**Hand-over after the visit: radio-controlled stunt car with a water-bead cannon**

The customer is a consumer toy brand that sells under its own name and has everything made under contract. It wants a car for children to race round the house and yard while firing soaked gel beads at targets. It plans 200,000 cars a year and aims to pay us no more than USD 8 per car, without handset, charger or beads.

**What the brand supplies**
- Beads of 7 to 8 mm, soaked and dripping. The brand answers for their safety.
- Its 2.4 GHz handset, with plain on/off buttons for drive, steer and fire.
- Its lithium cell: 3.7 V, 500 mAh, 14.5 mm across and 52 mm long, on leads with a JST SM plug. It is charged outside the car.

**Driving**
- At least 5 km/h on a hard floor, and 0.3 hours of play per charge.
- It turns round within a circle of 1 m and clears a 5 mm carpet edge.
- It survives running into a skirting board at full speed.

**Shooting**
- At least 20 beads per fill; allow 10 g for them.
- At least 3 shots a second, reaching 3 m with the barrel raised.
- No shot above 0.08 J, the toy limit that the brand works to.
- The child sets the barrel's height by hand, from level to at least 25 degrees, and it stays there while driving.
- Water from the beads must not stop the car.

**Size and safety**
- No more than 270 x 120 x 150 mm with the barrel level, to fit the gift box.
- Under 400 g with the cell.
- The battery compartment opens only with a tool, and nothing comes loose that a child could lose.

**Our side**
We are a plastic-toy moulder with a hand assembly line. Our presses take no more than two side slides per tool, and the line has no welding equipment.

## Design

**What the brief comes down to**

I size for the 400 g limit, 3.9 N. There are four loads: rolling drag, which I take as a tenth of the weight (0.4 N); steering a standing car; cocking the cannon; and a knock at full speed. Everything near the beads gets wet.

**1. Drive one axle and steer the other**

Skid steering would also need two motors, one per side. At 400 g, with 136 mm between axles, 84 mm track and a grip of 0.7, turning on the spot takes 0.7 x 3.9 / 2 x 136 / 160 = 1.16 N per side, where 160 mm is the diagonal between the wheels. One motor with the gearing of decision 2 gives 0.97 N, so the car would stall. I drive the rear axle and steer the front wheels.

The cannon's hinge stands 102 mm behind the front axle, so about three quarters of its weight presses on the driven wheels. A turntable under the cannon would need another motor and a button that the handset lacks. The car aims by steering.

**2. Gear the drive twice**

- A 130-size motor of 14,000 rpm needs about 12:1. In one stage, a 10-tooth pinion of module 0.5 would need a wheel of some 61 mm, larger than the 37 mm tyre. Two stages, 10:36 and 10:34, give 12.24:1.
- The board limits the motor to 1 A, half its stall current. That leaves 1.8 mN m x 12.24 x 0.81 = 18 mN m, or 0.97 N at the tyres.
- At a quarter of stall torque the axle turns at 0.75 x 14,000 / 12.24 = 858 rpm. That is 6.0 km/h with 0.49 N of push, against 0.4 N of drag.
- The idler reaches down to 9.2 mm above the ground. The gearbox therefore has a sump, whose underside lies at 7 mm.
- The axle is 2.5 mm steel wire in greased 2.65 mm saddles. With the whole car on one rear wheel, 3.9 N x 14 mm bends it to 36 MPa.

**3. Steer with a plain motor and a spring**

The handset only says left, right or nothing, so a servo's position sensor would be wasted money. A slow-wound 130 motor swings a sector of a 72-tooth face gear, 7.2:1, against stops at 25 degrees.

- The motor gives 3.4 mN m x 7.2 x 0.9 = 22 mN m at stall. Full lock asks about 16, an estimate; a warm motor fed through its bridge may give only 17, so this is to be tested.
- A torsion spring returns the wheels. Its rate is 35 N mm per turn, and 120 degrees of preload give 11.7 N mm at the centre and 14.1 at full lock.
- A lever under the nose turns the spring's other anchor by 10 degrees each way, as trim.

**4. Push the bead with air**

Two spinning wheels would grip unevenly. A 6 mm gap squeezes a 7 mm bead by 1 mm and an 8 mm bead by 2 mm, a quarter of its width, and soaked gel is weak. A spring-driven piston pushes both sizes more gently.

- Gears of 10:26, 8:30 and 8:30 (36.6:1) turn a sector with five teeth, which draws the piston back and lets it go.
- The main spring rises from about 3 to 7.4 N over some 16.5 mm and stores 0.085 J. A shot could pass 0.08 J only if 94% of that reached the bead.
- Cocking takes (7.4 + 1 N of friction) x 5.6 mm = 47 mN m. The launcher's motor gives 80 at its 1.3 A limit.
- The inner barrel is 27.5 mm long. With the chamber behind it, it holds about the 1.3 cm³ that the piston sweeps; a longer one would brake the bead.

**5. Feed wet beads at any tilt**

The hopper's floor falls to the throat 40 degrees from the rear and 18 from the front, so the throat stays lowest. A cam on the sector draws the nozzle back 8.7 mm to admit a bead. A blade on the nozzle sweeps the hopper's foot at each shot, so that no arch of beads stands.

**6. Hold the barrel by friction**

Two rubber rings, squeezed from 2 to 1.6 mm, hold about 0.13 N m by estimate. Even 100 g acting 40 mm from the hinge asks only 0.04. The keel under the cannon meets the pedestal at 0 and 30 degrees.

**7. Let the water out**

The cannon drains behind the pedestal onto a closed deck. A shelf covers the launcher's motor, and a kerb rings the hole for its leads. Those leads hang in a loop behind the board and lower than it, so drips fall off there. The chassis has three drain holes. Screws, pins and springs inside the cannon's shell are stainless.

**8. Power and cables**

The cell lies across the underside, behind a door with a captive M2.5 screw. With all three stalled, the motors draw 1 + 0.6 + 1.3 = 2.9 A, so the supply plugs and switch are 3 A types. A full cell can push this just past 3 A, but only briefly, as the controller is to cut a jammed launcher off after 0.3 s. Motor and lamp leads have keyed plugs. The launcher's pair climbs inside the pedestal and bows in its left cheek to follow the tilt. Forks keep the lamp leads clear of the tyres.

**Making it at 200,000 a year**
- Shells, chassis and launcher case: injection-moulded ABS, coloured in the melt. Only the rims' faces and the grille trim are painted. Main walls are about 1.2 to 1.8 mm, with draft, and each tool is meant for two slides at most, which the toolmaker must confirm.
- Gears and sliding pieces: moulded acetal and PA6, mostly one against the other. The piston's rack and its gear are both PA6.
- Hopper and lid: PP, for slip and for a latch that bends. Tyres and hinge caps: TPE.
- Inner barrel: ABS tube cut to length. Pad and bead lip: die-cut sheet.
- Axle and wheel pins: nickel-plated wire. Springs: coiled or bent wire.
- Bought: three motors of one frame size, switch, plugs, LEDs, O-rings, pins and screws. The brand supplies the cell.

**Assembly and service**
1. Lay motor, idler and axle in the chassis, and press in the door's nut; screw the gearbox cover down.
2. Fit trim lever, spring, tie bar, knuckles, sector and motor; screw the steering plate down. Fit wheels, switch and board.
3. Build the launcher in its right half on three pressed pins; close and screw it.
4. Close the turret round launcher, hopper and lid, then the pedestal round the turret.
5. Build up the body with bumper, interior, cage and roof; screw the pedestal to the deck.
6. Plug in launcher and lamps, screw the body down from below, and add splitter and tail.
7. Fit cell and door; trim and test.

The shells are screwed, as the line can't weld. Cage, roof, wing and trim are cemented on pegs and don't come off again.

**Check against the brief**

| Target | Verdict |
|---|---|
| 270 x 120 x 150 mm, barrel level | Met: 240 x 109 x 130. Fully raised, the barrel reaches about 168 |
| Under 400 g | To be weighed: estimate 300 to 345 g |
| 5 km/h | To be tested: 6.0 at 3.7 V; 5 needs 3.2 V at the motor, so what bridge and low cell leave must be worked out |
| 0.3 h | To be tested: 0.5 Ah / 1.59 A = 0.31 h with all three motors working, lamps not counted |
| 1 m circle | To be tested: 0.77 m over the nose, without tyre slip |
| 5 mm edge | To be tested: 6.5 mm of clearance, under the trim lever's screw, but the wheels need a run-up to climb |
| Skirting board | To be tested: 0.55 J; two girders lead it from the nose into the floor |
| 20 beads, 10 g | To be tested: about 25, under 7 g |
| 3 shots a second | To be tested on a low cell: 11,000 / 60 / 36.6 x (1 - 22 / 92 mN m) = 3.8 with 3.7 V at the motor; if under 3, the motor needs a faster winding |
| 3 m | To be tested: 7 m/s at 30 degrees carries 4.3 m without air drag |
| 0.08 J | To be tested: estimate 0.035 at most |
| 25 degrees, held | Met for angle: 30. Holding while driving to be tested |
| Water | To be tested |
| Given beads and handset | To be tested: the feed throat is 8.6 mm and the chamber 8.4, but the 7.3 mm barrel squeezes an 8 mm bead by 0.7 and must widen if beads tear; the board carries a 2.4 GHz receiver, whose protocol the brand must give |
| Given cell; tool-only door | Met for size and door: 52.6 mm between the ribs, and the screw stays in the door. The brand must say whether the cell gives 3 A |
| Nothing comes loose | Missed: a fingernail can lift out the two caps over the hinge's screws, and a small child could choke on one. Before the car is released the caps, which the model still has, must be left out, as the screws' heads lie sunk in the pedestal and turn only with a tool; repeated tilting must show that they stay tight. Tyres, wheels, lid and cemented trim need a pull test, and a firmer seat if they fail |
| USD 8 | Not costed: parts, moulding and labour must be priced before release. Plain steering motor, one motor size, coloured plastic and a cannon without a turntable serve it |

**Trade-offs I accept, after one open point**
- Open: the steering spring has a narrow window: its 11.7 N mm must beat about 11 N mm of drag, most of it in the idle motor, yet yield to a warm motor on a low cell. If either fails in the test, the spring's wire or the motor's winding must change.
- The 3 A plugs and switch have no margin while all three motors stall, which lasts 0.3 s at most, until the launcher is cut off.
- There is no differential, and both front wheels turn by the same angle, so tyres scrub in bends.
- There is no brake; the car coasts.

design.py (build123d, millimetres) builds the pieces and their assembly, and ends with product, the parts list, where each made piece names the folder of its shop programs. Its other words: bodies: what moves as one, the first standing still; joins: how the copies of a body hold; joints: a tree, each at 0 in the pose drawn; stops: copies that meet at the end of a range; loops: pins that close a linkage; couples: gears, screws, belts and cables; followers: pushed along until they touch; rolls: how it runs on the floor; springs: their two ends; cables: drawn only; order: each copy with the way it comes from, and how far; show: about six seconds of the product at work; along: threaded on before the wire is fixed; window: a spring in windows of both bodies; limbs: a latch, tab or flap that bends as part of its piece; yearly: how many are made in a year; spec: the ratings, loads, sizes and flows of such a product; drives: what moves each axis; tools: tool points with their payload. Part 1 of 4:

FILE: design.py
"""RC stunt car with a water-bead cannon. x: the car's left, y: to the rear, z: up; the origin lies on the floor under the front axle."""
from functools import cache
from math import acos, asin, atan2, cos, degrees, hypot, pi, radians, sin, sqrt, tan

from build123d import *


# ---- Mouldings and screws
WALL, DRAFT, PIN_DRAFT = 1.2, 1, 0.6
ROOT, RIB_ROOT, SHUT_OFF = WALL / 2, WALL / 3, 3.5  # the radius of inside corners, the same among close ribs, and the lean of edges along which a mould shuts
SCREW_SIZES = {"Screw": (2.3, 6), "Long screw": (2.3, 8), "Tail screw": (2.3, 12), "Switch screw": (2, 6), "Case screw": (2, 6), "Turret screw": (2.3, 6)}  # pan-head tapping screws; each grips 2 d or more
PILOT, PILOT_DEPTH, CLEAR, BOSS, WELL, SMALL_PILOT, SMALL_CLEAR = 1.8, 5.6, 2.6, 5, 5, 1.6, 2.2
PEG, PEG_HOLE = 2.2, 2.26  # cemented pegs
SIDES = (1, -1)

# ---- Wheels
WHEELBASE, TRACK = 136, 84
TYRE_R, TYRE_W, TREAD_BLOCKS, TREAD_DEPTH = 18.5, 18, 24, 0.4
AXLE_Z, WHEEL_X = TYRE_R, (TRACK - TYRE_W) / 2
LIP_R, LIP_Z, RIM_R, RIM_ROOT_R, DISC_R, DISC_Z, HUB_TOP, SPOKES = 13.75, 16.6, 12.72, 12.55, 9.4, 11, 15.6, 5
SPOKE = [(2.5, 1.1), (5, 1.6), (11.7, 4.3), (12.05, 3.1), (6.2, 0)]  # half of a forked spoke
RIM_TURN, KEY_Z, TYRE_BORE = 8, 9.7, 24.8  # the tyre is stretched onto its rim
RIM_BARB = [(LIP_R + 0.45, LIP_Z), (LIP_R + 0.45, LIP_Z - 0.5), (RIM_R, LIP_Z - 1.5)]  # its bead snaps over this
AXLE_D, AXLE_LENGTH, AXLE_POINT, WHEEL_PIN_D, WHEEL_PIN_LENGTH = 2.5, 90, 0.3, 2, 18

# ---- Body. A row: y, height on the centre line, then (x, z) of bonnet crease, wing ridge, shoulder, flank and waist
BODY_ROWS = [
    (-46, 46.0, 20.0, 44.5, 29.0, 43.0, 35.5, 40.0, 39.5, 34.0, 41.0, 26.0),
    (-36, 51.2, 21.5, 49.9, 31.5, 49.3, 38.5, 46.0, 42.6, 39.0, 44.0, 28.0),
    (-28, 54.0, 22.0, 52.6, 33.0, 52.4, 40.5, 48.8, 44.7, 41.5, 46.0, 30.0),
    (-18, 57.0, 22.5, 55.5, 33.8, 55.2, 41.5, 51.3, 45.8, 44.0, 47.0, 31.0),
    (-5, 59.5, 23.0, 58.0, 33.8, 57.6, 41.8, 53.3, 46.2, 45.5, 47.3, 32.0),
    (12, 60.7, 23.5, 59.3, 33.3, 59.2, 41.3, 53.8, 45.6, 45.5, 46.8, 32.0),
    (22, 58.0, 25.0, 57.0, 35.8, 55.8, 41.5, 51.5, 45.0, 44.5, 46.0, 32.0),
    (33, 54.5, 27.0, 54.0, 38.2, 53.3, 42.0, 49.5, 44.5, 43.0, 45.5, 32.0),
    (65, 54.7, 27.0, 54.2, 38.2, 53.6, 42.0, 49.8, 44.5, 43.0, 45.5, 32.0),
    (116, 55.5, 27.0, 55.0, 38.2, 54.6, 42.0, 50.3, 44.5, 43.0, 45.5, 32.0)]
# The nose in plan, at five heights: z, then (x, y) from the centre line outward
NOSE_ROWS = [
    (8, 0, -43.0, 20, -42.5, 33, -39.8, 43, -35.0, 50, -26.5, 56, -12),
    (22, 0, -42.6, 20, -42.0, 32, -39.6, 42, -34.8, 49, -26.5, 56, -11),
    (36, 0, -41.0, 20, -40.3, 31.5, -37.8, 41, -33.0, 48, -25.0, 55, -10),
    (50, 0, -37.3, 20, -36.4, 30, -33.6, 39, -29.0, 46, -22.0, 54, -8),
    (64, 0, -29.0, 20, -28.0, 29, -25.5, 37, -21.0, 44, -15.0, 53, -3)]
BODY_WALL, SILL_Z, SILL_TOP, SILL_STEP, SILL_X, SILL_END = 1.5, 15, 20, 22.2, 48.6, 112.5
GATE_PAD = 2  # the sill's end stands upright so high, and leans above it
BONNET_EDGE = [(0, 49.1), (21.7, 48.3), (24.3, 44.9), (36, 49.2), (40.2, 47), (41.6, 42.4), (60, 42.2), (60, 5)]  # between body and bumper, from the front
ARCH = [(26.6, 10), (25.8, 24), (24.2, 33), (20.3, 41), (14, 45.7), (5, 47.6), (-5, 46.6), (-12.9, 43.9), (-18.5, 40.3), (-23, 34.8), (-25.6, 27), (-26.8, 10)]
ARCH_LIP, ARCH_X = 2.2, 48.8
CABIN = [(0, 3.5), (14, 6.5), (27, 13.5), (32.5, 19), (33, 130)]
BODY_END = [(104, 60), (103, 54), (104.6, 37), (106.3, 10), (130, 10), (130, 60)]
DOOR_SEAMS = [[(70, 55), (69.5, 49.8), (72, 44), (72.8, 39), (72.6, 31), (70.5, 29.5), (73.5, 22)], [(31.5, 55), (29.5, 49), (31, 45), (33.5, 39), (34.2, 33), (35, 22)]]
SCALLOP = [(35.5, 21.3), (77, 21.3), (83, 22.5), (89, 28.6), (70, 30.3), (39, 29.3)]
HANDLE = [(55.5, 45.2, 1), (65, 45.2, 1), (65.5, 48.6, 1), (55, 48.6, 1)]
NOSE_POST, CABIN_POST, CABIN_SCREW = (19, -24.2), (36.5, 92), (36.5, 48)
EAR_X, EAR_Y, EAR_Z, EAR_T = 12, -30.5, 45.3, 1.4  # the bumper's screws

# ---- Bumper and splitter
BUMPER_WALL, BUMPER_Z = 1.8, 20.5
GRILLE = [(0, 44.6), (22.3, 44.6), (24.6, 38.6), (19.3, 31.6), (0, 31.4)]
GRILLE_PITCH, GRILLE_SLATS = 6.2, (33.6, 36, 38.4, 42.4)
BROW = [(0, 48.9), (20.8, 48.15), (23.3, 44.7), (22.8, 43.2), (16.8, 43.2), (16, 45), (0, 45)]
BAR = [(0, 41.4), (21.4, 41.6), (22.4, 40.4), (19.6, 37.4), (15.6, 37.4), (16.6, 39.2), (0, 39.2)]
BROW_PEG, BAR_PEG = (18.6, 46.3), (18.6, 39.8)
HEADLAMP = [(25.2, 44.3), (35.9, 48.3), (39.4, 46.4), (40.4, 42.4), (38.6, 40.3), (29.5, 40), (26.3, 41.6)]
HEADLAMP_RIB = [(37.6, 46.6), (38.6, 46), (37.8, 42.2), (30.4, 41.2), (26.8, 43), (27.4, 43.9), (30.6, 42.4), (36.8, 43.3)]
LAMP_X, LAMP_Z, LAMP_Y, LENS_W, LENS_H = 35, 30.8, -33.2, 9, 4.6
INTAKE, CANARD = [(27.5, 23.5), (44, 23.5), (46, 27.5), (30.5, 27.3)], [(35, 24.9), (40.5, 25.6), (44, 27.8)]
SPLITTER_Z, SPLITTER_TOP, SPLITTER_SCREW = 17, 28.5, (13, -45)
SPLITTER_PLAN = [(0, -50.5), (24, -49.2, 8), (31, -46, 10), (44, -42.5, 20), (54, -37.5, 2.5), (54.3, -10)]
SPLITTER_FRONT = [(0, 28.6), (21.5, 28.3, 2), (29, 21.6, 3), (42, 21.6, 10), (50, 26, 6), (52, 33.3), (58, 33.3), (58, 5)]

# ---- Cage and roof. The cage's sides lean in; points are (y, z)
BELT_Z, CAGE_X, CAGE_LEAN, CAGE_TOP = 54, 36, 0.37, 74.5
A_PILLAR, B_PILLAR, RAIL_Z, RAIL_END = [(23.4, 57.2), (30, CAGE_TOP)], [(73.5, 55.2), (69.2, CAGE_TOP)], 51.6, 151.8
RAIL_TONGUE = (33.4, CAGE_X, 49.5, RAIL_Z - 0.1)  # x and z of the tongue by which a rail enters the rear frame
STAY, GRAB = [(B_PILLAR[1][0], 71.9), (121, 51.8)], [(71, 69.3), (57.5, 68.6), (51, CAGE_TOP)]
TUBE, PILLAR = 3.2, 3.7
BRACE_FOOT, BRACE_TOP = (26.2, 16.8, 58.2), (7, 28.7, 74.9)
ROOF_Z, ROOF_TOP, ROOF_NOTCH = 73, 80.3, 69.5
ROOF_ROWS = [(ROOF_Z, 33.4, 22.8, 73.6), (75.4, 33, 23.3, 73.4), (77.8, 31.4, 24.8, 72.9), (79.5, 28.6, 27.8, 72.2), (ROOF_TOP, 24, 34, 71)]  # z, half width, front, rear
ROOF_PEGS, BRACE_PEG = (36, 62), 3.4

# ---- Interior
TRAY_Z, TRAY_TOP, SEAT_X = 39.8, 41, 17.5
HOLLOW_R = 2.2  # the corners of the hollows under it
TRAY = [(0, 8), (27, 8), (32.3, 20), (32.3, 110), (26.5, 116), (26.5, 160), (0, 160)]
SEAT_TIERS = [(41, 12.3, 54, 69.5), (48, 12.1, 56, 69.3), (54, 11.7, 57.8, 69.1), (60.5, 10.6, 59.8, 68.9), (63, 7.2, 60.8, 68.7), (68.3, 6.5, 61.8, 68.4), (69.6, 5, 63, 67.8)]  # z, half width, front, rear

# ---- Rear frame, wing and diffuser
FRAME_X, FRAME_Y0, FRAME_Y1, FRAME_Z, LEG_X, LEG_Z = 37.2, 152, 161.5, 53, 29.4, 30
STRUT_X, STRUT_W, STRUT_TOP, STRUT_BACK = 13.4, 8.8, 64.4, 164.8
WING_PEG_Y, FRAME_SCREW, DIFFUSER_SCREW = 159.8, (34.6, 159), (18, 156)
WING_ROWS = [(0, 158.8, 67.3, 174, 70.2), (17, 157.6, 67.1, 174, 70.2), (21, 157.4, 67, 175.5, 71.1), (25, 157.2, 66.8, 179.5, 74.6), (29, 157, 66.6, 180.5, 75.2), (53.4, 155.6, 65, 180.5, 74.6)]  # x, leading edge, trailing edge
WING_BELLY = (0.9, 2, 2, 1.3, 0.8, 0)  # at each row, so much thicker underneath
PLATE_X, END_PLATE = 53.6, [(153.4, 62.6, 3), (161, 59.4, 4), (186.3, 64.6, 2.5), (186.6, 74.9, 2.5), (163.5, 79.6, 3)]
PLATE_RIDGE = (155, 63.6), (186.6, 72.6)
BEAM_Z, FIN_X, FIN = 24, 53.6, [(164.6, 8.3, 1.2), (189.7, 13.4, 2), (189, 24.6, 2), (168.3, 29, 2)]  # the fin's rear edge leans for the mould's shut-off

# ---- Turret. Points are (u, w): u runs back along the barrel, w up from the hinge
HINGE_Y, HINGE_Z, TILT, TILT_RANGE = 102, 78, 9, (0, 30)
BORE_W, TOP_W, SHELL, KEEL_X, KEEL_W, SIDE_X = 21, 49, 1.2, 9.2, -13, 14.2
HOUSING = [  # side outline, half section
    ([(-42.5, 23.5), (-42.5, 29), (-34.3, 44), (-29.5, TOP_W), (25, TOP_W), (38, 41.6), (45, 41.2), (51, 35), (51.4, 23.5)], [(SIDE_X, 5), (SIDE_X, 41.6), (7, 48.8), (5, 55)]),
    ([(-42.5, 11), (-42.5, 29), (-16, 29), (-16, 22), (-20.5, 16), (-26, 10), (-40, 10)], [(5, 5), (KEEL_X, 10.3), (SIDE_X, 17.2), (SIDE_X, 40)]),
    ([(-30, 16.3), (-30, 31), (52.6, 31), (52.6, 16.3)], [(13.1, 5), (13.1, 40)]),
    ([(-29, 26), (-29, -7), (-25, KEEL_W), (24, KEEL_W), (33.5, -7), (36.4, 2), (36.4, 10), (50.6, 10), (52.4, 15), (52.4, 26)], [(KEEL_X, -20), (KEEL_X, 40)]),
    ([(-46, 25), (-46, 43), (-42, 49.2), (-22, 49.2), (-22, 25)], [(4.2, 20), (4.2, 55)]),
    ([(-45.8, 11.8), (-45.8, 30.2), (-36, 30.2), (-36, 11.8)], [(5, 10.6), (8.2, 14.8), (8.2, 27.2), (5, 31.4)])]
SIDE_PANEL = [(8, 40.6), (-30.5, 32), (-32.8, 31), (-32.8, 19.9), (-41.6, 19.6), (-41.6, 17.6), (-20.6, 17.6), (-16.6, 24), (50.6, 24), (50.3, 34.7), (44.6, 40.6), (37, 41)]
VENTS = [(45.6, 29), (42, 29), (38.4, 29), (43.8, 26), (40.2, 26)]
LOWER_BLOCKS = [[(-4.5, 16.9), (-1, 21), (10.8, 21), (13, 16.9)], [(24.5, 19.2), (26.7, 24.4), (47, 24.4), (43.5, 19.2)], [(50, 16.5), (50, 30.8), (52.2, 30.8), (52.2, 16.5)]]
KEEL_PANEL, FIN_GUSSET, LID_NOTCH = [(38.3, 17), (42, 10.6), (49.6, 10.6), (51.6, 17)], [(-31.5, 47.9), (-44.7, 32.7), (-44.7, 29.6), (-31.5, 29.6)], [(19.5, 52), (15.9, 48.5), (5.8, 48.5), (2.2, 52)]
MUZZLE_U, MUZZLE_BACK, MUZZLE_D, BARREL_R, ROOT_R = -124, -106, 10, 6.4, 7.2
MUZZLE = [(0, 13), (6, 13.2), (8.4, 15.8), (8.4, 26.2), (6, 28.8), (0, 29)]
SIGHT, BARREL_RINGS = [(-122, 27), (-121.8, 33.2), (-104, 33.2), (-96, 26.4), (-96, 25), (-121, 25)], (-51.5, -57, -82.3)
SHELL_SCREWS = [(45.3, 35.4, 1), (-39.6, 44.6, 1), (-113, 29.6, -1)]  # u, w, side of the head
CASE_SCREW = (-21, 21.3)
SHELL_SPIGOT, SHELL_SEAT, SHELL_SLOT = (4.4, 1), 2.2, 0.4  # each screw's boss enters the other half; the middle one locates it, and the sockets at the ends are so much longer
# Water from the beads leaves by two drains (u0, u1, w0, w1) behind the pedestal. The motor's leads leave through the keel's side, above its floor, into the left cheek
DRAINS, DRAIN_X, LEAD_AT, LEAD_D = [(22.4, 27.4, KEEL_W - 1, KEEL_W + 5), (46, 49.4, 9, 12)], 3, (-2.2, -8.9), 3
FLAP_U, FLAP_W, LID_X, LID_SEAT = (9, 27), 52.2, 5.6, 49.6
LID_PIVOT, LID_KNUCKLE, LID_T, LID_OPEN, FILLER_REAR = (-12, 47.8), 1.7, 1.5, 125, 14.1  # the flap is the finger's end of a flush lid
LATCH_U, LATCH_FOOT, LATCH_T, LATCH_X, LATCH_CATCH, LATCH_RAMP, LATCH_BEND = (9.6, 13.5), 41.6, 1.1, 2.8, 0.4, 22, 9  # the lid's spring latch
CHEEK_X, CHEEK_R, CHEEK_FRONT, CHEEK_REAR, NECK_X, TRUNNION_D = 22, 13.6, -9, 11.5, 12.6, 6.5
FOOT_SCREWS, FOOT_T, NECK_SCREWS = [(18, 88.5), (18, 118)], 2.9, [(-4.6, -30), (7, -30)]

# The hinge's rings are squeezed 20%: 40 N each at a radius of 6, which holds some 0.13 N m
TRUNNION_END, FRICTION_X, FRICTION_RING, CAP_SEAT, LID_PIN = 17.5, KEEL_X + 1.6, (10, 2), 9.6, 2
SPIGOT_D, SPIGOT_END, WASHER = 4.2, TRUNNION_END + WALL + 0.25, (6, 2.7, 0.5)  # ISO 7089 M2.5

# ---- Gears and motors. A pinion's profile is shifted out, its wheel's in
MODULE, BACKLASH, PINION_TEETH, PINION_LENGTH, PINION_SEAT = 0.5, 0.06, 10, 5, 2
SHIFT = {8: 0.4, 10: 0.3}
CROWN_GAP, FACE_TOOTH = MODULE * (PINION_TEETH / 2 + SHIFT[PINION_TEETH]) + 0.05, 0.5  # from a pinion's axis to the pitch plane of its face gear, and the teeth above that: contact ratio 1.3
MOTOR_D, MOTOR_FLATS, MOTOR_LENGTH, SHAFT_D, SHAFT_OUT, MOTOR_NOSE, MOTOR_TAIL, MOTOR_TAB = 20, 15, 25, 2, 7, 6, 10, (8, 3.5)  # 130-size can
VOLTS, WINDINGS, MESH = 3.7, {"Drive": (14000, 2), "Steering": (4500, 0.6), "Launcher": (11000, 1.5)}, 0.9  # rpm without load and amperes at stall; what a gear stage passes on
STALL = {name: 0.72 * VOLTS * amps / (rpm * pi / 30) for name, (rpm, amps) in WINDINGS.items()}  # N m, after the losses in brushes and bearings
DRIVE_AMPS, FIRE_AMPS = 1, 1.3  # the drive's bridge chops its current at the one; fuse and shunt leave the stalled launcher the other
GEAR_PIN, PIN_PLAY = (1.5, 15), 0.1  # ISO 2338: the pins stand still, and the gears run on them in grease
GATE_WELL = 0.5  # a face that lies over a gate's vestige is sunk so deep

# ---- Chassis
FLOOR_Z, FLOOR_TOP, NOSE_Z, SUMP_Z, TUB_X, TUB_Y, COVER_TOP = 11.3, 12.5, 19, 7, 29.5, (100.5, 147), 30
KINGPIN_EAR, EAR_PAD = [(22.5, -6), (30, -3.3), (34, -3, 2.5), (34, 3, 2.5), (30, 3.3), (22.5, 6)], 1.4
FLOOR = [(0, -19.3), (22.5, -19.3), *KINGPIN_EAR, (22.5, 28.5), (42.3, 28.5, 1), (42.3, 110, 1), (TUB_X + 1.2, 112), (TUB_X + 1.2, 148), (23, 161, 3), (0, 161)]
NOSE_GIRDER_X, NOSE_GIRDER = 10.4, [(-40, 24.5), (-18, 26), (-2, 13.5)]  # its top edge; the bumper's foot bears on its front end
FLOOR_DRAINS = [(7.5, 93, FLOOR_Z), (-10, 113, SUMP_Z), (10, 143, SUMP_Z)]
BAY_X, BAY_Y, BAY_TOP, DOOR_SCREW, TONGUE_X = 29, (52, 82), 28, (0, 87), 14
TONGUE_WINDOW = BAY_Y[0] - WALL - 0.5
DOOR_BOLT, NUT, NUT_Z, DOOR_SLIDE = (2.5, 10, 4.1, 1.85), (5, 2), 16.9, 3.8  # M2.5, with so much thread and such a waist; ISO 4032
CELL_D, CELL_LENGTH, CELL_Y, CELL_Z = 14.5, 52, 74.4, 20.6  # IEC 14500, with its protection board
CELL_SOCKET, SM_SECTION = (-2, 61.9, 11.5), (7.8, 7.2)  # JST SM on flying leads: the pair lies in a clip just behind the door, and comes out of the bay to be parted
SWITCH_AT, SWITCH_Z, SWITCH_PITCH, SWITCH_TRAVEL = (35.6, 42), 17, 15, 3
BOARD_AT, BOARD_SIZE, BOARD_R, BOARD_T, BOARD_HOLES = (0, 67, 31.5), (46, 32), 1.5, 1.2, [(-19.5, 0), (19.5, 0)]
AERIAL = (-20.5, 7)
SOCKETS = {"supply": (13, 1), "drive": (-8, 1), "steering": (17, -1), "launcher": (2, 1), "left lamp": (8, -1), "right lamp": (-8, -1)}  # x, and the edge: front -1, rear 1
DIFFUSER_POST, RIB_T, GIRDER = 24, 1.4, 6.5
LEAD_WAY, LEAD_SLOT, BUMPER_CLIP, TRAY_CLIP = (-3, 7, 98, 105.5), 1.45, (12.4, -36, 28.4), (11, 29, 36.6)  # the launcher's plug passes the deck here; forks hold the lamps' leads

# ---- Rear drive: 10:36 and 10:34
IDLER_TEETH, AXLE_GEAR_TEETH, IDLER_X, AXLE_GEAR_X = 36, 34, (6.2, 9.2), (10.6, 14.6)
IDLER_Y = WHEELBASE - MODULE * (PINION_TEETH + AXLE_GEAR_TEETH) / 2 - 0.1
DRIVE_Y, DRIVE_X, GEAR_WALLS = IDLER_Y - MODULE * (PINION_TEETH + IDLER_TEETH) / 2 - 0.1, 3, (3.1, 16)
IDLER_PIN_X, DRIVE_RATIO = GEAR_WALLS[0] - 0.2, IDLER_TEETH * AXLE_GEAR_TEETH / PINION_TEETH ** 2
COVER_SCREWS, COVER_TAB = [(22, 97.3), (-22, 97.3), (24.8, 150.4), (-24.8, 150.4)], 2.4  # two stand behind the axle's bearings
KEEPER_X, KEEPER_Y, KEEPER_Z = 3, DOOR_SCREW[1] - 2.7, NUT_Z + NUT[1] + 0.1  # a tongue of the cover keeps the door's nut in its pocket

# ---- Steering: a parallelogram, swung by a sector of a 72-tooth face gear
KINGPIN_X, KINGPIN_D, STUB_X, ARM, LOCK, SECTOR_TEETH, FAN, FAN_TEETH = 31, 3, 38, 9.5, 25, 72, 35, 14
ARM_T, BAR_PIN, KINGPIN_LENGTH, WHEEL_FLOAT = 2.6, 2.6, 2.6, 0.2
STEER_Y, STEER_Z, PLATE_Z, PLATE_SCREWS = 21.4, 21.1, 24.5, [(25, 0), (15, 36)]
POST_D, SECTOR_Z, BAR_Z, SECTOR_LUG, TRIM_LUG, TRIM_RANGE = 3.4, 16.2, 14.2, -6.5, -11.5, 10
LUG_GROOVE, GROOVE_FAN, TRIM_LUG_TOP = 0.5, LOCK + 28, SECTOR_Z + 1.5  # both lugs reach past the spring's legs: the sector's into a groove in the floor
# The spring is stronger than the drag of idle motor and linkage, and weaker than the motor when this is warm and the cell is low
CENTRING, COIL_PITCH = dict(wire=0.5, r=2.9, turns=5.5, leg=13.5, free=120), 1.05
TRIM_RING, TRIM_GAP, TRIM_SEAT = (6.5, 1.5), 1.2, FLOOR_Z - 2.4  # the trim's screw seats on a spigot, and the ring's 20 N holds some 50 N mm

# ---- Launcher: 10:26, 8:30 and 8:30, then five teeth of a 14-tooth gear on the piston's rack, which reaches forward under the cylinder
CASE_X, CASE_WALL, CASE_BOSS_X, CASE_FRONT, CASE_REAR, MOTOR_ROOF = 7.5, 1.3, 11.6, -12.2, 49.4, 15.25
CASE_LUGS, CASE_DOWELS, DOWEL, CASE_EAR = [(-9, -9.45), (29.2, -4.8), (40, 30.5), (7, 30.5)], [(-18, -9.2), (24, 30.2)], (1.6, 3), (17.6, 25)
DOWEL_PLAY = 0.2  # the dowels lead the halves together, and the three gear pins set them to each other
FIRE_U, FIRE_W, CROWN_TEETH, SMALL_TEETH, COMPOUND_TEETH, WHEEL_TEETH = 0.3, 4, 26, 8, 30, 30
CROWN_AT, SECTOR_AT, PAWL_AT, PAWL_PIN = (10.3, FIRE_W), (23.5, 7), (7.4, -5), (-3.5, 2.8)
RATCHET = [(2.6, -4), (3.3, 26), (3.9, 51), (3.9, 56)]  # radius and angle along one of six teeth
FIRE_RATIO = CROWN_TEETH / PINION_TEETH * COMPOUND_TEETH * WHEEL_TEETH / SMALL_TEETH ** 2
RACK_MODULE, RACK_GEAR, RACK_TEETH, RACK_U, RACK_X, STROKE, SECTOR_REST, SECTOR_HALF = 0.8, 14, 5, 21.4, 1.6, 17, 292, 1.8
RACK_NOSE = 4  # the rack runs on ahead of its last tooth, and stays under the cylinder when the piston is cocked
# The cam runs on the tappet's fork both ways: it holds the throat open to a bead for 100 degrees, lets the nozzle down onto its seat at 0.1 m/s, and the piston goes 4 degrees later
CAM_R, CAM_D, CAM_ARC, TAPPET_X, TAPPET_T, TAPPET_W, TAPPET_END, TAPPET_TRAVEL = 4.7, 2.4, (235, 259), -4.5, 1.6, (14, 16.3), 26.1, 8.7
FORK_FACE, FORK_FOOT = SECTOR_AT[0] + CAM_R + CAM_D / 2 - TAPPET_TRAVEL, SECTOR_AT[1] - CAM_R - 0.2
FORK_EDGE = [(TAPPET_END, FORK_FOOT + 2.1), (FORK_FACE + 1.6, FORK_FOOT)]  # its rear edge
FORK_RAMP, SECTOR_HUB_R = 0.8, 2.1  # the fork runs free between the sector's hub and the case's window, and a ramp leads it onto each
CYLINDER_BORE, CYLINDER_D, CYLINDER_U, PISTON_U, PISTON_D, PISTON_RING, GUIDE_U = 10.2, 12.2, (3.2, 26), (5.5, 28.4), 9.5, (7.5, 1.5), 46.8
PAD = (10.3, 3.2, 1)  # outside, hole, thickness; it is squeezed 5% into the cylinder
# The nozzle's cone shuts the hopper off, and a ring on the spout seals its bore. The shot pushes it back on 15 mm2, so its spring's 1.5 N holds 1 bar
NOZZLE_U, NOZZLE_D, NOZZLE_BORE, NOZZLE_MOUTH, FLANGE_U = (-22.3, -5.7), 7.9, (5.67, 5.9), 4.4, -8.2
SPOUT_D, SPOUT_TIP, SPOUT_RING, SPOUT_RING_U = 5.56, -9.6, (4, 1.2), -7.7
# Throat and chamber take beads of 7 to 8. A soft lip keeps the bead until the air comes, and behind a leaving bead the barrel holds the 1.3 cm3 that the piston sweeps
BEAD_BORE, CHAMBER_D, SEAT_ANGLE, FEED_U, FEED, FEED_TOP, TEE_FRONT = 7.3, 8.4, 30, -17.6, 8.6, 27.9, -32.8
INNER_BARREL_D, INNER_BARREL_U, COLLAR_U, BEAD_LIP = 9, (-55, -27.5), -48, (9, 6.3, 0.6)
MAIN_SPRING = dict(wire=0.6, outer=7, active_coils=16, free_length=48, fitted_length=GUIDE_U - PISTON_U[0] - 4.2)
RETURN_SPRING = dict(wire=0.35, outer=3.3, active_coils=28, free_length=30, fitted_length=CASE_REAR - CASE_WALL - 0.06 - TAPPET_END)
RETURN_W, PAWL_SPRING = 14.7, dict(wire=0.3, r=1.85, turns=3.5, leg=4.8, free=-35)
LEG_GROOVE, PAWL_PIN_LENGTH = 1, 8  # the pawl spring's lower leg lies in a groove between the case's halves, which keeps the upper one on the pawl's pin
# The hopper holds some 25 beads. Its floor falls to the throat 18 degrees from the front and 40 from the rear, so the throat is lowest at every tilt.
# Its foot is a channel one bead wide, which a stirrer on the nozzle sweeps at each shot, off centre, so that no arch stands
HOPPER_WALL, HOPPER_SLOPE, HOPPER_BROW = 1.05, 40, [(-60, 37), (-34.4, 37), (-32.2, 44), (-60, 44)]
HOPPER_ROWS = [(29.3, 4.4, FEED_U - FEED / 2), (33.4, 4.7, -34.3), (36.7, 11.5, -34.9), (41, 11.6, -35)]  # inside: w, half width, front
STIRRER_X, STIRRER_SLOT_END, STIRRER = (0.9, 2.7), -3.4, [(-12.1, 23.4), (-12.1, 28.6), (-13.2, 30), (-17.5, 41, 0.5), (-15.3, 41, 0.5), (-10.4, 30), (-8.8, 26.2), (-8.8, 23.4)]


# ======== Sketches and features

def level(z):
    """The sketch plane (x, y) at that height."""
    return Plane.XY.offset(z)


def side(x):
    """The sketch plane (y, z); it extrudes toward +x."""
    return Plane.YZ.offset(x)


def front(y):
    """The sketch plane (x, z); it extrudes forward."""
    return Plane.XZ.offset(-y)


def lean(height, draft=DRAFT):
    return abs(height) * tan(radians(draft))


def polar(r, angle, centre=(0, 0)):
    return centre[0] + r * cos(radians(angle)), centre[1] + r * sin(radians(angle))


def rect(a0, a1, b0, b1, r=0):
    return [(a0, b0, r), (a1, b0, r), (a1, b1, r), (a0, b1, r)]


def flipped(outline, s=-1):
    return [(s * p[0], *p[1:]) for p in outline]


def both(half):
    """A symmetric outline from its left half."""
    return half + [p for p in flipped(half)[::-1] if p[0]]


def pair(*spots):
    return [(s * p[0], *p[1:]) for p in spots for s in SIDES]


def turned(outline, angle, centre=(0, 0)):
    return [(*polar(hypot(*p[:2]), degrees(atan2(p[1], p[0])) + angle, centre), *p[2:]) for p in outline]


def corners(outline):
    """For each corner (a, b, radius): its point, the ways in and out, and its radius."""
    points = [Vector(*p[:2]) for p in outline]
    return [(p, (p - points[k - 1]).normalized(), (points[(k + 1) % len(points)] - p).normalized(), (*outline[k], 0)[2]) for k, p in enumerate(points)]


def inset(outline, by):
    """The outline moved inward all round."""
    hand = 1 if sum(p[0] * q[1] - p[1] * q[0] for p, q in zip(outline, outline[1:] + outline[:1])) > 0 else -1
    moved = []
    for p, a, b, r in corners(outline):
        q = p + Vector(-a.Y - b.Y, a.X + b.X) * (hand * by / (1 + a.dot(b)))
        moved.append((q.X, q.Y, r and max(r - by * (1 if a.cross(b).Z * hand > 0 else -1), 0.2)))
    return moved


def stripe(line, width):
    """The outline of a band along an open line."""
    left, right = [], []
    for k, (p, a, b, _) in enumerate(corners(line)):
        a, b = b if k == 0 else a, a if k == len(line) - 1 else b
        out = Vector(-a.Y - b.Y, a.X + b.X) * (width / 2 / (1 + a.dot(b)))
        left.append(tuple(p + out)[:2])
        right.append(tuple(p - out)[:2])
    return left + right[::-1]


def loop(plane, outline):
    """The closed wire of an outline, with its corners rounded."""
    ends, edges = [], []
    for p, a, b, r in corners(outline):
        half = acos(max(min(a.dot(b), 1), -1)) / 2
        ends.append((p - a * r * tan(half), p + (b - a).normalized() * r * (1 / cos(half) - 1), p + b * r * tan(half)) if r else (p, None, p))
    for (start, middle, end), following in zip(ends, ends[1:] + ends[:1]):
        edges += [Edge.make_three_point_arc(start, middle, end)] if middle is not None else []
        edges.append(Edge.make_line(end, following[0]))
    return plane * Wire(edges)


def prism(plane, outline, height, draft=DRAFT):
    """An outline extruded; with draft it narrows away from its plane."""
    if not draft:
        return Solid.extrude(Face(loop(plane, outline)), plane.z_dir * height)
    return Solid.make_loft([loop(plane, outline), loop(plane.offset(height), inset(outline, lean(height, draft)))], ruled=True)


def cone(plane, at, d, height, draft=DRAFT):
    """A circle extruded, likewise."""
    base = Plane(plane.from_local_coords(at[:2]), plane.x_dir, plane.z_dir * (1 if height > 0 else -1))
    return Solid.make_cone(d / 2, d / 2 - lean(height, draft), abs(height), base) if draft else Solid.make_cylinder(d / 2, abs(height), base)


def spun(profile, axis=Plane.XY):
    """An outline (radius, height) revolved about the plane's normal."""
    return Solid.revolve(Face(loop(Plane(axis.origin, axis.x_dir, -axis.y_dir), profile)), 360, Axis(axis.origin, axis.z_dir))


def rod(a, b, d):
    return Solid.make_cylinder(d / 2, (Vector(b) - Vector(a)).length, Plane(a, z_dir=Vector(b) - Vector(a)))


def ball(at, d):
    return Solid.make_sphere(d / 2, Plane(at, z_dir=(1, 0.2, 0.3)))


def mirrored(shape):
    return [shape, shape.mirror(Plane.YZ)]


def pad(plane, outline, height, draft=DRAFT):
    add(prism(plane, outline, height, draft))


def pocket(plane, outline, depth, draft=DRAFT):
    add(prism(plane, outline, depth, draft), mode=Mode.SUBTRACT)


def bosses(plane, spots, d, height, draft=DRAFT):
    add([cone(plane, at, d, height, draft) for at in spots])


def holes(plane, spots, d, depth, draft=0):
    add([cone(plane, at, d, depth, draft) for at in spots], mode=Mode.SUBTRACT)


def remove(*shapes):
    add(list(shapes), mode=Mode.SUBTRACT)


def keep(shape):
    add(shape, mode=Mode.INTERSECT)


def inside_corners(part, plane, upright=False):
    """The sharp inside corners in a sketch plane, between faces that have room for a radius; with upright, also those that rise from them."""
    sides, lies = {}, lambda edge, t: abs(plane.to_local_coords(edge @ t).Z) < 0.07
    for face in part.faces():
        for edge in face.edges():
            if lies(edge, 0) and lies(edge, 0.5) or upright and (lies(edge, 0) or lies(edge, 1)):
                normal = face.normal_at(edge @ 0.5)
                inward = normal.cross(edge % 0.5)
                sides.setdefault(edge, []).append((normal, inward, face.distance_to(edge @ 0.5 + inward * 1.5 * ROOT) < 0.2))
    return [edge for edge, faces in sides.items() if len(faces) == 2 and faces[0][1].dot(faces[1][0]) > 0.75 and faces[0][2] and faces[1][2]]


def smooth(rows, count):
    """Rows at even steps, on curves through the given ones that never overshoot them."""
    rates = [[(v - u) / (b[0] - a[0]) for u, v in zip(a, b)] for a, b in zip(rows, rows[1:])]
    slopes = [rates[0], *([2 * p * q / (p + q) if p * q > 0 else 0 for p, q in zip(a, b)] for a, b in zip(rates, rates[1:])), rates[-1]]
    for i in range(count):
        s = rows[0][0] + (rows[-1][0] - rows[0][0]) * i / (count - 1)
        k = max(j for j in range(len(rows) - 1) if rows[j][0] <= s)
        h = rows[k + 1][0] - rows[k][0]
        t = (s - rows[k][0]) / h
        yield [(1 + 2 * t) * (1 - t) ** 2 * a + t * (1 - t) ** 2 * h * p + t * t * (3 - 2 * t) * b + t * t * (t - 1) * h * q for a, b, p, q in zip(rows[k], rows[k + 1], slopes[k], slopes[k + 1])]


# ======== Body, bumper, cage, roof, interior, tail

@cache
def skin(wall=0):
    """Bonnet, wings and doors as one solid, or the room so far inside it."""
    sections = []
    for y, top, *rest in smooth(BODY_ROWS, 20):
        (cx, cz), ridge, *flank = zip(rest[::2], rest[1::2])
        half = [(0, top), (cx, cz), ((cx + ridge[0]) / 2 - 1.5, (cz + ridge[1]) / 2 - 0.45), ridge, *flank, (flank[-1][0] + 0.6, 9)]
        inner = [p[:2] for p in inset(both(half), wall)[:len(half)]]
        inner[-1] = (inner[-1][0], 9 - wall)
        left = [Vector(x, y, z) for x, z in inner]
        right = [Vector(-p.X, y, p.Z) for p in left]
        edges = [Edge.make_spline([right[1], left[0], left[1]], parameters=[0, 1, 2]), Edge.make_line(left[-1], right[-1])]
        for points in (left, right):
            ways = [(points[4] - points[3] + Vector(0, 0, 1.2)).normalized() * 8, (points[-1] - points[-2]).normalized() * 8]
            edges += [Edge.make_spline(points[1:4], parameters=[0, 0.8, 2]), Edge.make_spline(points[3:], ways, parameters=[0, 0.9, 1.9, 3.2, 5.8], scale=False)]
        sections.append(Wire([edges[0], edges[2], edges[3], edges[1], edges[5], edges[4]]))
    return Solid.make_loft(sections)


@cache
def nose(back=0):
    """All that lies behind the car's face, or so far behind it."""
    sections = []
    for z, *rest in NOSE_ROWS:
        half = [Vector(x, y + back, z) for x, y in zip(rest[::2], rest[1::2])]
        face = [Vector(-p.X, p.Y, z) for p in half[:0:-1]] + half
        rear = [face[-1], Vector(70, 140 + back, z), Vector(-70, 140 + back, z), face[0]]
        steps = [-6.4, -5, -4, -3.1, -2, 0, 2, 3.1, 4, 5, 6.4]
        sections.append(Wire([Edge.make_spline(face, parameters=steps), *(Edge.make_line(a, b) for a, b in zip(rear, rear[1:]))]))
    return Solid.make_loft(sections)


def arch(x, grown=0):
    """The front wheel arch's outline at x."""
    points = [Vector(x, *p[:2]) for p in inset(ARCH, -grown)]
    return Wire([Edge.make_spline(points), Edge.make_line(points[-1], points[0])])


def arch_lips():
    lip = Solid.make_loft([arch(40, ARCH_LIP + 2.2), arch(ARCH_X + 0.7, ARCH_LIP - 0.4)], ruled=True)
    return mirrored((lip & prism(level(9), rect(-ARCH_X - 0.5, ARCH_X + 0.5, -40, 40), 50)) - skin(BODY_WALL / 2))


def arch_openings():
    return mirrored(Solid.extrude(Face(arch(36)), (20, 0, 0)))


def bumper_zone(gap=0):
    return prism(front(-12), inset(both(BONNET_EDGE), -0.35 - gap), 40, 0.8)


def cage_point(y, z, s=1):
    return Vector(s * (CAGE_X - CAGE_LEAN * max(z - BELT_Z - 2, 0)), y, z)


def cage_feet():
    return [tuple(cage_point(*p)) for p in (A_PILLAR[0], B_PILLAR[0])]


def make_body():
    with BuildPart() as body:
        add(skin() & nose())
        remove(skin(BODY_WALL) & nose(BODY_WALL))
        add(arch_lips())
        fillet(body.edges(Select.NEW), ROOT)
        pocket(side(-60), BODY_END, 120, 0)
        # Sills, with a step at the rear
        end = [(SILL_END + lean(GATE_PAD + 1), SILL_Z - 1), (SILL_END, SILL_Z + GATE_PAD), (SILL_END - lean(SILL_STEP - SILL_Z - GATE_PAD, SHUT_OFF), SILL_STEP)]
        sill = [(27.5, SILL_Z - 1), *end, (97, SILL_STEP), (89, SILL_TOP - 0.7), (27.5, SILL_TOP + 0.6)]
        plan = [(44.9, 20), (SILL_X + 0.1, 20), (SILL_X + 0.1, 120), (30, 120), (30, 104), (44.9, 104)]
        add(mirrored(prism(side(44.2), sill, SILL_X - 44.2, 0.8) & prism(level(SILL_Z - 2), plan, 12, 2)))
        hollow = prism(level(SILL_Z - 1.5), rect(40, SILL_X - 1.5, 31, SILL_END - 2), 4.5, 2)
        remove(*mirrored(hollow.fillet(BODY_WALL / 2, hollow.edges().group_by(Axis.Z)[-1] + hollow.edges().group_by(Axis.Z)[1])), prism(level(SILL_Z - 1), rect(-44.45, 44.45, BODY_END[3][0], 120), 10))
        # Doors: scallop, seams and handle
        remove(*mirrored(prism(side(46.2), inset(SCALLOP, -0.4), -1, 50)))
        under = skin().moved(Location((-0.35, 0, -0.3)))
        remove(*[half for seam in DOOR_SEAMS for half in mirrored(prism(side(37), stripe(seam, 0.7), 12, 0) - under)])
        add(mirrored(prism(side(42), HANDLE, 3.3, 8) - skin(BODY_WALL / 2)))
        remove(*arch_openings(), bumper_zone(0.05), prism(level(0), rect(-70, 70, -60, 140), SILL_Z, 0))
        pocket(level(70), both(CABIN), -30, 1)
        # Posts for chassis and interior, sockets for the cage, ears for the bumper
        inside = [cone(level(60), at, BOSS + 0.5, TRAY_TOP - 60, 0.7) for at in pair(NOSE_POST, CABIN_POST, CABIN_SCREW)]
        inside += [cone(level(60), at, 4.8, at[2] - 66.5) for at in pair(*cage_feet())]
        inside += [prism(level(56), rect(x - 4, x + 4, EAR_Y - 0.1, EAR_Y + EAR_T + 0.1), EAR_Z - 58.5, 0.6) for x in (EAR_X, -EAR_X)]
        add([piece & skin(BODY_WALL / 2) for piece in inside])
        bosses(level(BRACE_FOOT[2] - 0.6), pair(BRACE_FOOT), 6.4, -4)
        add([prism(level(BRACE_FOOT[2] - 0.7), flipped([(24, 12.4), (27, 13.3), (32.6, 18.8), (32.6, 20), (23.5, 18)], s), -1.2, 0) for s in SIDES])
        holes(level(TRAY_TOP), pair(NOSE_POST, CABIN_POST, CABIN_SCREW), PILOT, 9, PIN_DRAFT)
        for at in (*cage_feet(), BRACE_FOOT):
            holes(level(at[2] - 7), pair(at), PEG_HOLE, 12)
        for at in cage_feet():
            holes(level(at[2] - 1.8), pair(at), PILLAR + 0.5, 5, -2)
        remove(*[prism(front(EAR_Y + 3), [(x - 1.4, 40), (x + 1.4, 40), (x + 1.3, EAR_Z + 1.3, 1.2), (x - 1.3, EAR_Z + 1.3, 1.2)], 4, 0) for x in (EAR_X, -EAR_X)])
    return body.part


def layer(outline, out, back, draft=0):
    """What an outline, seen from the front, cuts from the face between two depths."""
    return (prism(front(-26), outline, 22, draft) & nose(out)) - nose(back)


def bumper_room(wall):
    return (skin(wall) + prism(front(0), rect(-38.5, 38.5, 0, 70), 50, 1)) & nose(wall)


def make_bumper():
    with BuildPart() as bumper:
        add(skin() & nose())
        keep(bumper_zone())
        remove(bumper_room(BUMPER_WALL))
        add([lip & bumper_zone() & nose(0.15) for lip in arch_lips()])
        remove(*arch_openings(), prism(front(-50), rect(-70, 70, 0, BUMPER_Z + 0.3), -45, 0.8))
        add(layer(rect(-3, 3, BUMPER_Z - 0.2, BUMPER_Z + 1), 0.1, BUMPER_WALL - 0.1))  # the gate's pad
        # Grille: a raised frame, a sunk floor, and bars between
        add([layer(inset(both(GRILLE), -1.1), -0.6, 3.3), *(layer(flipped(inset(HEADLAMP, -0.2), s), 0.9, 2.5) for s in SIDES)])
        cells = Face(loop(front(-26), both(GRILLE))).cut(
            *[Face(loop(front(-26), rect(k * GRILLE_PITCH - 0.5, k * GRILLE_PITCH + 0.5, 20, 50))) for k in range(-3, 4)],
            *[Face(loop(front(-26), rect(-30, 30, z - 0.45, z + 0.45))) for z in GRILLE_SLATS],
            *[Face(loop(front(-26), rect(x - 2.2, x + 2.2, z - 1.7, z + 1.9))) for x, z in pair(BAR_PEG)])
        remove(layer(both(GRILLE), -2, 0.6), Compound([Solid.extrude(cell, (0, -22, 0)) for cell in cells.faces() if cell.area > 2]) - nose(2.1))
        remove(layer(inset(both(BROW), -0.05), -2, 0), layer(rect(-17, 17, GRILLE[0][1] - 0.1, BROW[-1][1]), -2, 0))
        # Headlamps, intakes and the slot under the grille
        remove(*[layer(flipped(outline, s), -2, 0.8) for outline in (HEADLAMP, INTAKE) for s in SIDES], layer(rect(-8.5, 8.5, 29, 29.9), -2, 0.5))
        add([layer(flipped(outline, s), out, 1.2) for outline, out in ((HEADLAMP_RIB, -0.1), (stripe(CANARD, 1.1), -0.9)) for s in SIDES])
        # Lamp seats, and bosses for the screws
        lamps = [rect(s * LAMP_X - LENS_W / 2, s * LAMP_X + LENS_W / 2, LAMP_Z - LENS_H / 2, LAMP_Z + LENS_H / 2, 1.6) for s in SIDES]
        add([prism(front(-42), inset(lamp, -1.5), -42 - LAMP_Y + 1.6, 1) & nose(0.9) for lamp in lamps])
        remove(*[prism(front(LAMP_Y + 2), inset(lamp, -0.04), 10, 0.6) for lamp in lamps])
        add([cone(front(-40), at, BOSS + 0.3, -40 - EAR_Y) & nose(0.9) for at in pair((EAR_X, EAR_Z))])
        x, y, z = BUMPER_CLIP
        add([prism(front(-42), rect(s * x - 0.75, s * x + 0.75, z - 2.1, z + 2.1), -43.5 - y, 0.6) & nose(0.9) for s in SIDES])
        pocket(front(y + 2), rect(-x - 1, x + 1, z - LEAD_SLOT / 2 - 0.03, z + LEAD_SLOT / 2 + 0.03), 2.8, 0.6)
        holes(front(EAR_Y), pair((EAR_X, EAR_Z)), PILOT, PILOT_DEPTH)
        holes(front(-30), pair(BROW_PEG, BAR_PEG), PEG_HOLE, 14)
    return bumper.part


def grille_trim(outline, peg, out, back):
    with BuildPart() as trim:
        add(layer(both(outline), out, back))
        add([(cone(front(-30), at, PEG, 14, 0) & nose(back - 0.5)) - nose(3) for at in pair(peg)])
    return trim.part


def make_grille_brow():
    return grille_trim(BROW, BROW_PEG, -1.4, -0.02)


def make_grille_bar():
    return grille_trim(BAR, BAR_PEG, -1.5, 0.58)


def make_lens():
    """Its axis is z, forward; its face slants with the bumper, and the lamp sits in its back."""
    with BuildPart() as lens:
        pad(level(-1.6), rect(-LENS_W / 2, LENS_W / 2, -LENS_H / 2, LENS_H / 2, 1.6), 9, 0.6)
        pad(level(-1.6), rect(-LENS_W / 2 - 1, LENS_W / 2 + 1, -LENS_H / 2 - 1, LENS_H / 2 + 1, 2), -1, 0)
        split(bisect_by=Plane((0, 0, 4.4), z_dir=(0.44, 0, 1)), keep=Keep.BOTTOM)
        holes(level(-2.6), [(0, 0)], 3.06, 5)
    return lens.part


def splitter_form(wall=0):
    plan = prism(level(SPLITTER_Z - wall), inset(both(SPLITTER_PLAN), wall), 20, 1)
    chin = prism(side(-60), inset([(-52, SPLITTER_Z - 5), (-48.4, 29), (-40, 29), (-37.8, 24.5), (-32, 29), (-27, 34), (0, 34), (0, SPLITTER_Z - 5)], wall), 120, 0)
    return plan & chin & prism(front(-8), inset(both(SPLITTER_FRONT), wall), 50, 1.5)


def splitter_back():
    """The room that bumper and wheels take behind the splitter."""
    return [nose(-0.1) & prism(level(10), rect(-50.4, 50.4, -60, 0), 40, 1), prism(side(-70), [(-28.9, 10), (-25.4, 35), (0, 35), (0, 10)], 140, 0)]


def make_splitter():
    with BuildPart() as splitter:
        add(splitter_form())
        remove(splitter_form(WALL))
        bosses(level(SPLITTER_TOP - 1), pair(SPLITTER_SCREW), BOSS, NOSE_Z + WALL + 1 - SPLITTER_TOP)
        add(mirrored(prism(level(34), rect(49, 58, -29.4, -20), SPLITTER_Z - 34) & splitter_form(WALL / 2)))
        remove(*splitter_back())
        holes(level(NOSE_Z + WALL), pair(SPLITTER_SCREW), PILOT, PILOT_DEPTH)
    return splitter.part


def cage_side(s):
    """Pillars, roof rail, grab handle, rear stay and rail, with upright pegs."""
    at = lambda p: cage_point(*p, s)
    head, foot = (at(p) for p in STAY)
    gusset = Plane(foot, (0, -1, 0), Vector(0, -1, 0).cross(head - foot))
    with BuildPart() as cage:
        add([rod(at(a), at(b), PILLAR) for a, b in (A_PILLAR, B_PILLAR)])
        add([ball(at(p), PILLAR + 0.15) for p in A_PILLAR + B_PILLAR])
        add([rod(at(A_PILLAR[1]), at(B_PILLAR[1]), TUBE - 0.3), rod(head, foot, TUBE - 0.2), rod(at((106, RAIL_Z)), at((RAIL_END, RAIL_Z)), TUBE + 0.2)])
        add([rod(at(a), at(b), 2.6) for a, b in zip(GRAB, GRAB[1:])] + [ball(at(GRAB[1]), 2.7)])
        pad(front(RAIL_END + 3), flipped(rect(*RAIL_TONGUE), s), 9, 0)
        pad(gusset.offset(-0.8), [(14, 0), (2, 0), (14, 5.7)], 1.6, 0)
        add([cone(level(p[1]), tuple(at(p)), PEG, -6, 0) for p in (A_PILLAR[0], B_PILLAR[0])])
        add([cone(level(CAGE_TOP), tuple(at((y, CAGE_TOP))), PEG, 2.6, 0) for y in ROOF_PEGS])
    return cage.part


def make_cage_left():
    return cage_side(1)


def make_cage_right():
    return cage_side(-1)


def brace_ends():
    return Vector(BRACE_FOOT) + Vector(0, 0, 1.15), Vector(BRACE_TOP)


def make_screen_brace():
    foot, top = brace_ends()
    other = lambda p: Vector(-p.X, p.Y, p.Z)
    with BuildPart() as brace:
        add([rod(foot, top, TUBE), rod(other(foot), other(top), TUBE), rod(top, other(top), TUBE - 0.3)])
        add([ball(p, TUBE + 0.2) for p in (foot, top, other(foot), other(top))])
        bosses(level(foot.Z), pair(BRACE_FOOT), PEG, -5.5, 0)
        bosses(level(top.Z), pair((BRACE_PEG, top.Y)), PEG, 2.4, 0)
    return brace.part


@cache
def roof_form(wall=0):
    sections = []
    for k, (z, x, y0, y1) in enumerate(ROOF_ROWS):
        rise = k / (len(ROOF_ROWS) - 1)
        x, y0, y1, z = x - wall * (1 - rise ** 3), y0 + wall * (1 - rise ** 3), y1 - wall, z - wall * (rise ** 2 if k else 1)
        sections.append(loop(level(z), both([(0, y0, 120), (x - 0.3, y0 + 1.8, 3.4), (x, y1, 2.5)])))
    return Solid.make_loft(sections)


def scoop_form(wall=0):
    return Solid.make_loft([loop(level(78 - wall), rect(-17.8 + wall, 17.8 - wall, 55 + 2 * wall, ROOF_NOTCH - 0.1 - wall)),
                            loop(level(85.3 - wall), rect(-11.5 + wall / 2, 11.5 - wall / 2, 65.2 + wall / 2, ROOF_NOTCH - 0.4 - wall))], ruled=True)


def roof_sockets():
    return pair(*(tuple(cage_point(y, CAGE_TOP))[:2] for y in ROOF_PEGS), (BRACE_PEG, BRACE_TOP[1]))

def make_roof():
    with BuildPart() as roof:
        add([roof_form(), scoop_form()])
        for x, y0, w in ((27.4, 30.5, 4.4), (13, 36, 2.6), (17, 38, 2.6)):  # ridges
            y1 = 71.5 if x > 20 else 57
            add(mirrored(Solid.make_loft([loop(level(78.4), rect(x - w / 2 - 0.8, x + w / 2, y0 - 1, y1 + 0.5)), loop(level(81.2 if x > 20 else 80.8), rect(x - 0.5, x + 0.5, y0 + 1, y1 - 0.5))], ruled=True)))
        remove(roof_form(WALL), scoop_form(WALL))
        add([cone(level(80), at, 4.4, CAGE_TOP + 1.9 - 80) & roof_form(WALL / 2) for at in roof_sockets()])
        holes(level(CAGE_TOP), roof_sockets(), PEG_HOLE, 2.9)
        pocket(level(90), rect(-KEEL_X - 2.5, KEEL_X + 2.5, ROOF_NOTCH, 80), -20)  # room for the turret's keel
    return roof.part


def cabin_forms(wall=0):
    """Dashboard, seats, console, bulkhead and engine, all hollow from below."""
    z = TRAY_Z + 0.5 - 2 * wall
    room = lambda outline, draft: [(x, y, HOLLOW_R if x else 0) for x, y, _ in inset(outline, wall - lean(2 * wall, draft))]
    block = lambda outline, top, draft: prism(level(z), room(outline, draft) if wall else outline, top - wall - z, draft)
    forms = [block(both([(0, 8.5), (24, 8.5), (31, 22.5, 2), (0, 24)]), 53, 5), block(rect(-3.6, 3.6, 18, 77, 1), 46, 6), block(rect(-31, 31, 71.5, 81, 2), 57, 4)]
    for s in SIDES:
        x, tiers = s * SEAT_X, SEAT_TIERS[:-1] if wall else SEAT_TIERS
        rows = [loop(level(z if h == TRAY_TOP else h - wall), inset(rect(x - w, x + w, y0, y1, 2), wall * 1.1)) for h, w, y0, y1 in tiers]
        forms += [Solid.make_loft(rows, ruled=True), block(rect(x - 11, x + 11, 36, 60, 3), 46, 10), block(rect(s * 14.5 - 7, s * 14.5 + 7, 124, 150, 2), 48, 8)]
    return forms + [cone(level(z), (0, 141), 12 - 2 * wall, 49.5 - wall - z, 3)]


def make_interior():
    with BuildPart() as tray:
        pad(level(TRAY_Z), both(TRAY), WALL, 0)
        add([prism(level(TRAY_Z), flipped(rect(28, x + 3.2, y - half, y + half, 0.6), s), WALL, 0) for (x, y), half in ((CABIN_SCREW, 3.5), (CABIN_POST, 5.9)) for s in SIDES])
        add(cabin_forms())
        fillet(inside_corners(tray.part, level(TRAY_TOP)), ROOT)
        for s in SIDES:  # bolsters and pleats of the seats; ribs and pipes of the engine
            x = s * SEAT_X
            add([Solid.make_loft([loop(level(TRAY_Z + 0.5), rect(x + k * 9.4 - 1.9, x + k * 9.4 + 1.9, 48.7, 60.5, 1.4)), loop(level(60.3), rect(x + k * 8.4 - 1.1, x + k * 8.4 + 1.1, 58.6, 61.5, 0.9))], ruled=True) for k in SIDES])
            add([Solid.make_loft([loop(level(z0), rect(x - w, x + w, y0, y0 + 3, 1)), loop(level(z1), rect(x - w + 0.5, x + w - 0.5, y1, y1 + 2.4, 1))], ruled=True)
                 for z0, z1, y0, y1, w in ((45, 53.5, 53.4, 55.4, 6.6), (52, 60, 56.3, 58.2, 6.2), (59, 67.6, 59.4, 60.6, 4.8))])
            add([prism(level(47.5), rect(s * 14.5 - 5, s * 14.5 + 5, y - 0.7, y + 0.7), 1.7, 5) for y in range(128, 148, 4)])
            add(prism(level(TRAY_Z + 0.5), rect(s * 24.2 - 1.5, s * 24.2 + 1.5, 122, 152, 1), 3, 12))
            bosses(level(TRAY_Z + 0.5), [(s * 24.2, y) for y in (140, 149)], 2.8, 9, 2)
        pad(level(TRAY_Z), both([(26.5, 117), (26.5, 160)]), -GIRDER - 1, 0.6)  # the deck's skirt
        pocket(level(TRAY_Z - GIRDER - 1), both([(25.1, 110), (25.1, 158.6)]), GIRDER + 1, 0.6)
        pocket(level(TRAY_Z - GIRDER - 1), rect(-15, 15, 157, 161), GIRDER + 1)
        remove(*cabin_forms(WALL))
        for top in {round(form.bounding_box().max.Z, 2) for form in cabin_forms(WALL)}:
            fillet(inside_corners(tray.part, level(top)), ROOT)
        # Girders lead the pedestal's load to the cabin posts and to two legs at the tail
        girders = [[(31.2, CABIN_SCREW[1] - 3.5), (31.2, 104), (25.7, 116), (25.7, 118.6)], [FOOT_SCREWS[0], (31.2, 90)], [*FOOT_SCREWS, (25.7, FOOT_SCREWS[1][1])]]
        add([prism(level(TRAY_Z), flipped(stripe(line, RIB_T + 0.1), s), -GIRDER, 0.6) for line in girders for s in SIDES])
        x, y = CABIN_POST
        add([half for s in SIDES for half in mirrored(prism(level(TRAY_Z), rect(31, x + 2.6, y + s * 5.1 - 0.7, y + s * 5.1 + 0.7), -3.5, 0.6))])
        bosses(level(TRAY_Z), pair(*FOOT_SCREWS), BOSS, -GIRDER)
        bosses(level(TRAY_Z), pair(DIFFUSER_SCREW), BOSS + 0.8, LEG_Z - TRAY_Z)
        fillet(inside_corners(tray.part, level(TRAY_Z)), ROOT)
        holes(level(TRAY_TOP), pair(*FOOT_SCREWS), PILOT, -GIRDER - WALL)
        holes(level(LEG_Z), pair(DIFFUSER_SCREW), PILOT, 9, PIN_DRAFT)
        holes(level(TRAY_Z), pair(CABIN_SCREW, CABIN_POST), CLEAR, WALL)
        # A kerb inside the pedestal keeps the deck's water out of the leads' way; forks for the lamps' leads
        pad(level(TRAY_TOP), inset(rect(*LEAD_WAY, 1.5), -WALL), 2)
        pocket(level(TRAY_TOP + 2), rect(*LEAD_WAY, 1.5), -WALL - 2)
        x, y, z = TRAY_CLIP
        add(mirrored(prism(level(TRAY_Z), rect(x - 2.1, x + 2.1, y - 0.7, y + 0.7), z - 1.6 - TRAY_Z, 0.6)))
        remove(*mirrored(prism(level(z - 2), rect(x - LEAD_SLOT / 2 - 0.03, x + LEAD_SLOT / 2 + 0.03, y - 1, y + 1), 2.8, 0.6)))
    return tray.part


def leg_edge(z):
    """The x of a leg's inner edge at that height; it leans where the mould shuts along it."""
    return LEG_X + lean(FRAME_Z - z, SHUT_OFF)


def frame_forms(wall=0):
    beam = prism(level(FRAME_Z - 3.4 - wall), inset(both([(18.5, 148), (30, FRAME_Y0), (FRAME_X - 0.4, FRAME_Y0), (FRAME_X - 0.4, FRAME_Y1 - 0.1)]), wall), 3.4, 2)
    leg = Solid.make_loft([loop(level(LEG_Z - wall), inset(rect(leg_edge(LEG_Z) - 3 * wall, FRAME_X + 0.2, FRAME_Y0 - 0.4, FRAME_Y1 + 0.4), wall)),
                           loop(level(FRAME_Z - 0.05 - wall), inset(rect(leg_edge(FRAME_Z - 0.05) - 2 * wall, FRAME_X - 0.1, FRAME_Y0 - 0.1, FRAME_Y1 + 0.1), wall))], ruled=True)
    x0, x1 = STRUT_X - STRUT_W / 2, STRUT_X + STRUT_W / 2
    strut = Solid.make_loft([loop(level(FRAME_Z - 2 - wall), inset(rect(x0 - 0.2, x1 + 0.2, 148.3, FRAME_Y1 - 0.2), wall)),
                             loop(level(STRUT_TOP - 4 * wall), inset(rect(x0 + 0.2, x1 - 0.2, 157.8 - 2.6 * wall, FRAME_Y1 - 0.5), wall))], ruled=True)
    return [beam, *mirrored(leg), *mirrored(strut)]


def rail_windows():
    return mirrored(prism(front(RAIL_END + 3.3), inset(rect(*RAIL_TONGUE), -0.1), 10, -DRAFT))


def make_rear_frame():
    with BuildPart() as frame:
        add(frame_forms())  # the struts' leaning rear edges are cheeks on the wing
        remove(*frame_forms(WALL))
        add(mirrored(prism(level(FRAME_Z - 1), rect(FRAME_SCREW[0] - 2.3, FRAME_X - 0.5, FRAME_SCREW[1] - 2.3, FRAME_Y1 - 0.3), LEG_Z - FRAME_Z + 1, 0.6)))
        holes(level(LEG_Z), pair(FRAME_SCREW), PILOT, 9, PIN_DRAFT)
        remove(*rail_windows())
        holes(level(STRUT_TOP), pair((STRUT_X, WING_PEG_Y - 0.4)), 1.66, -3)
    return frame.part


def wing_camber(y0, z0, y1, z1):
    return [(y0, z0), ((y0 + y1) / 2, z0 + 0.36 * (z1 - z0)), (y1, z1)]
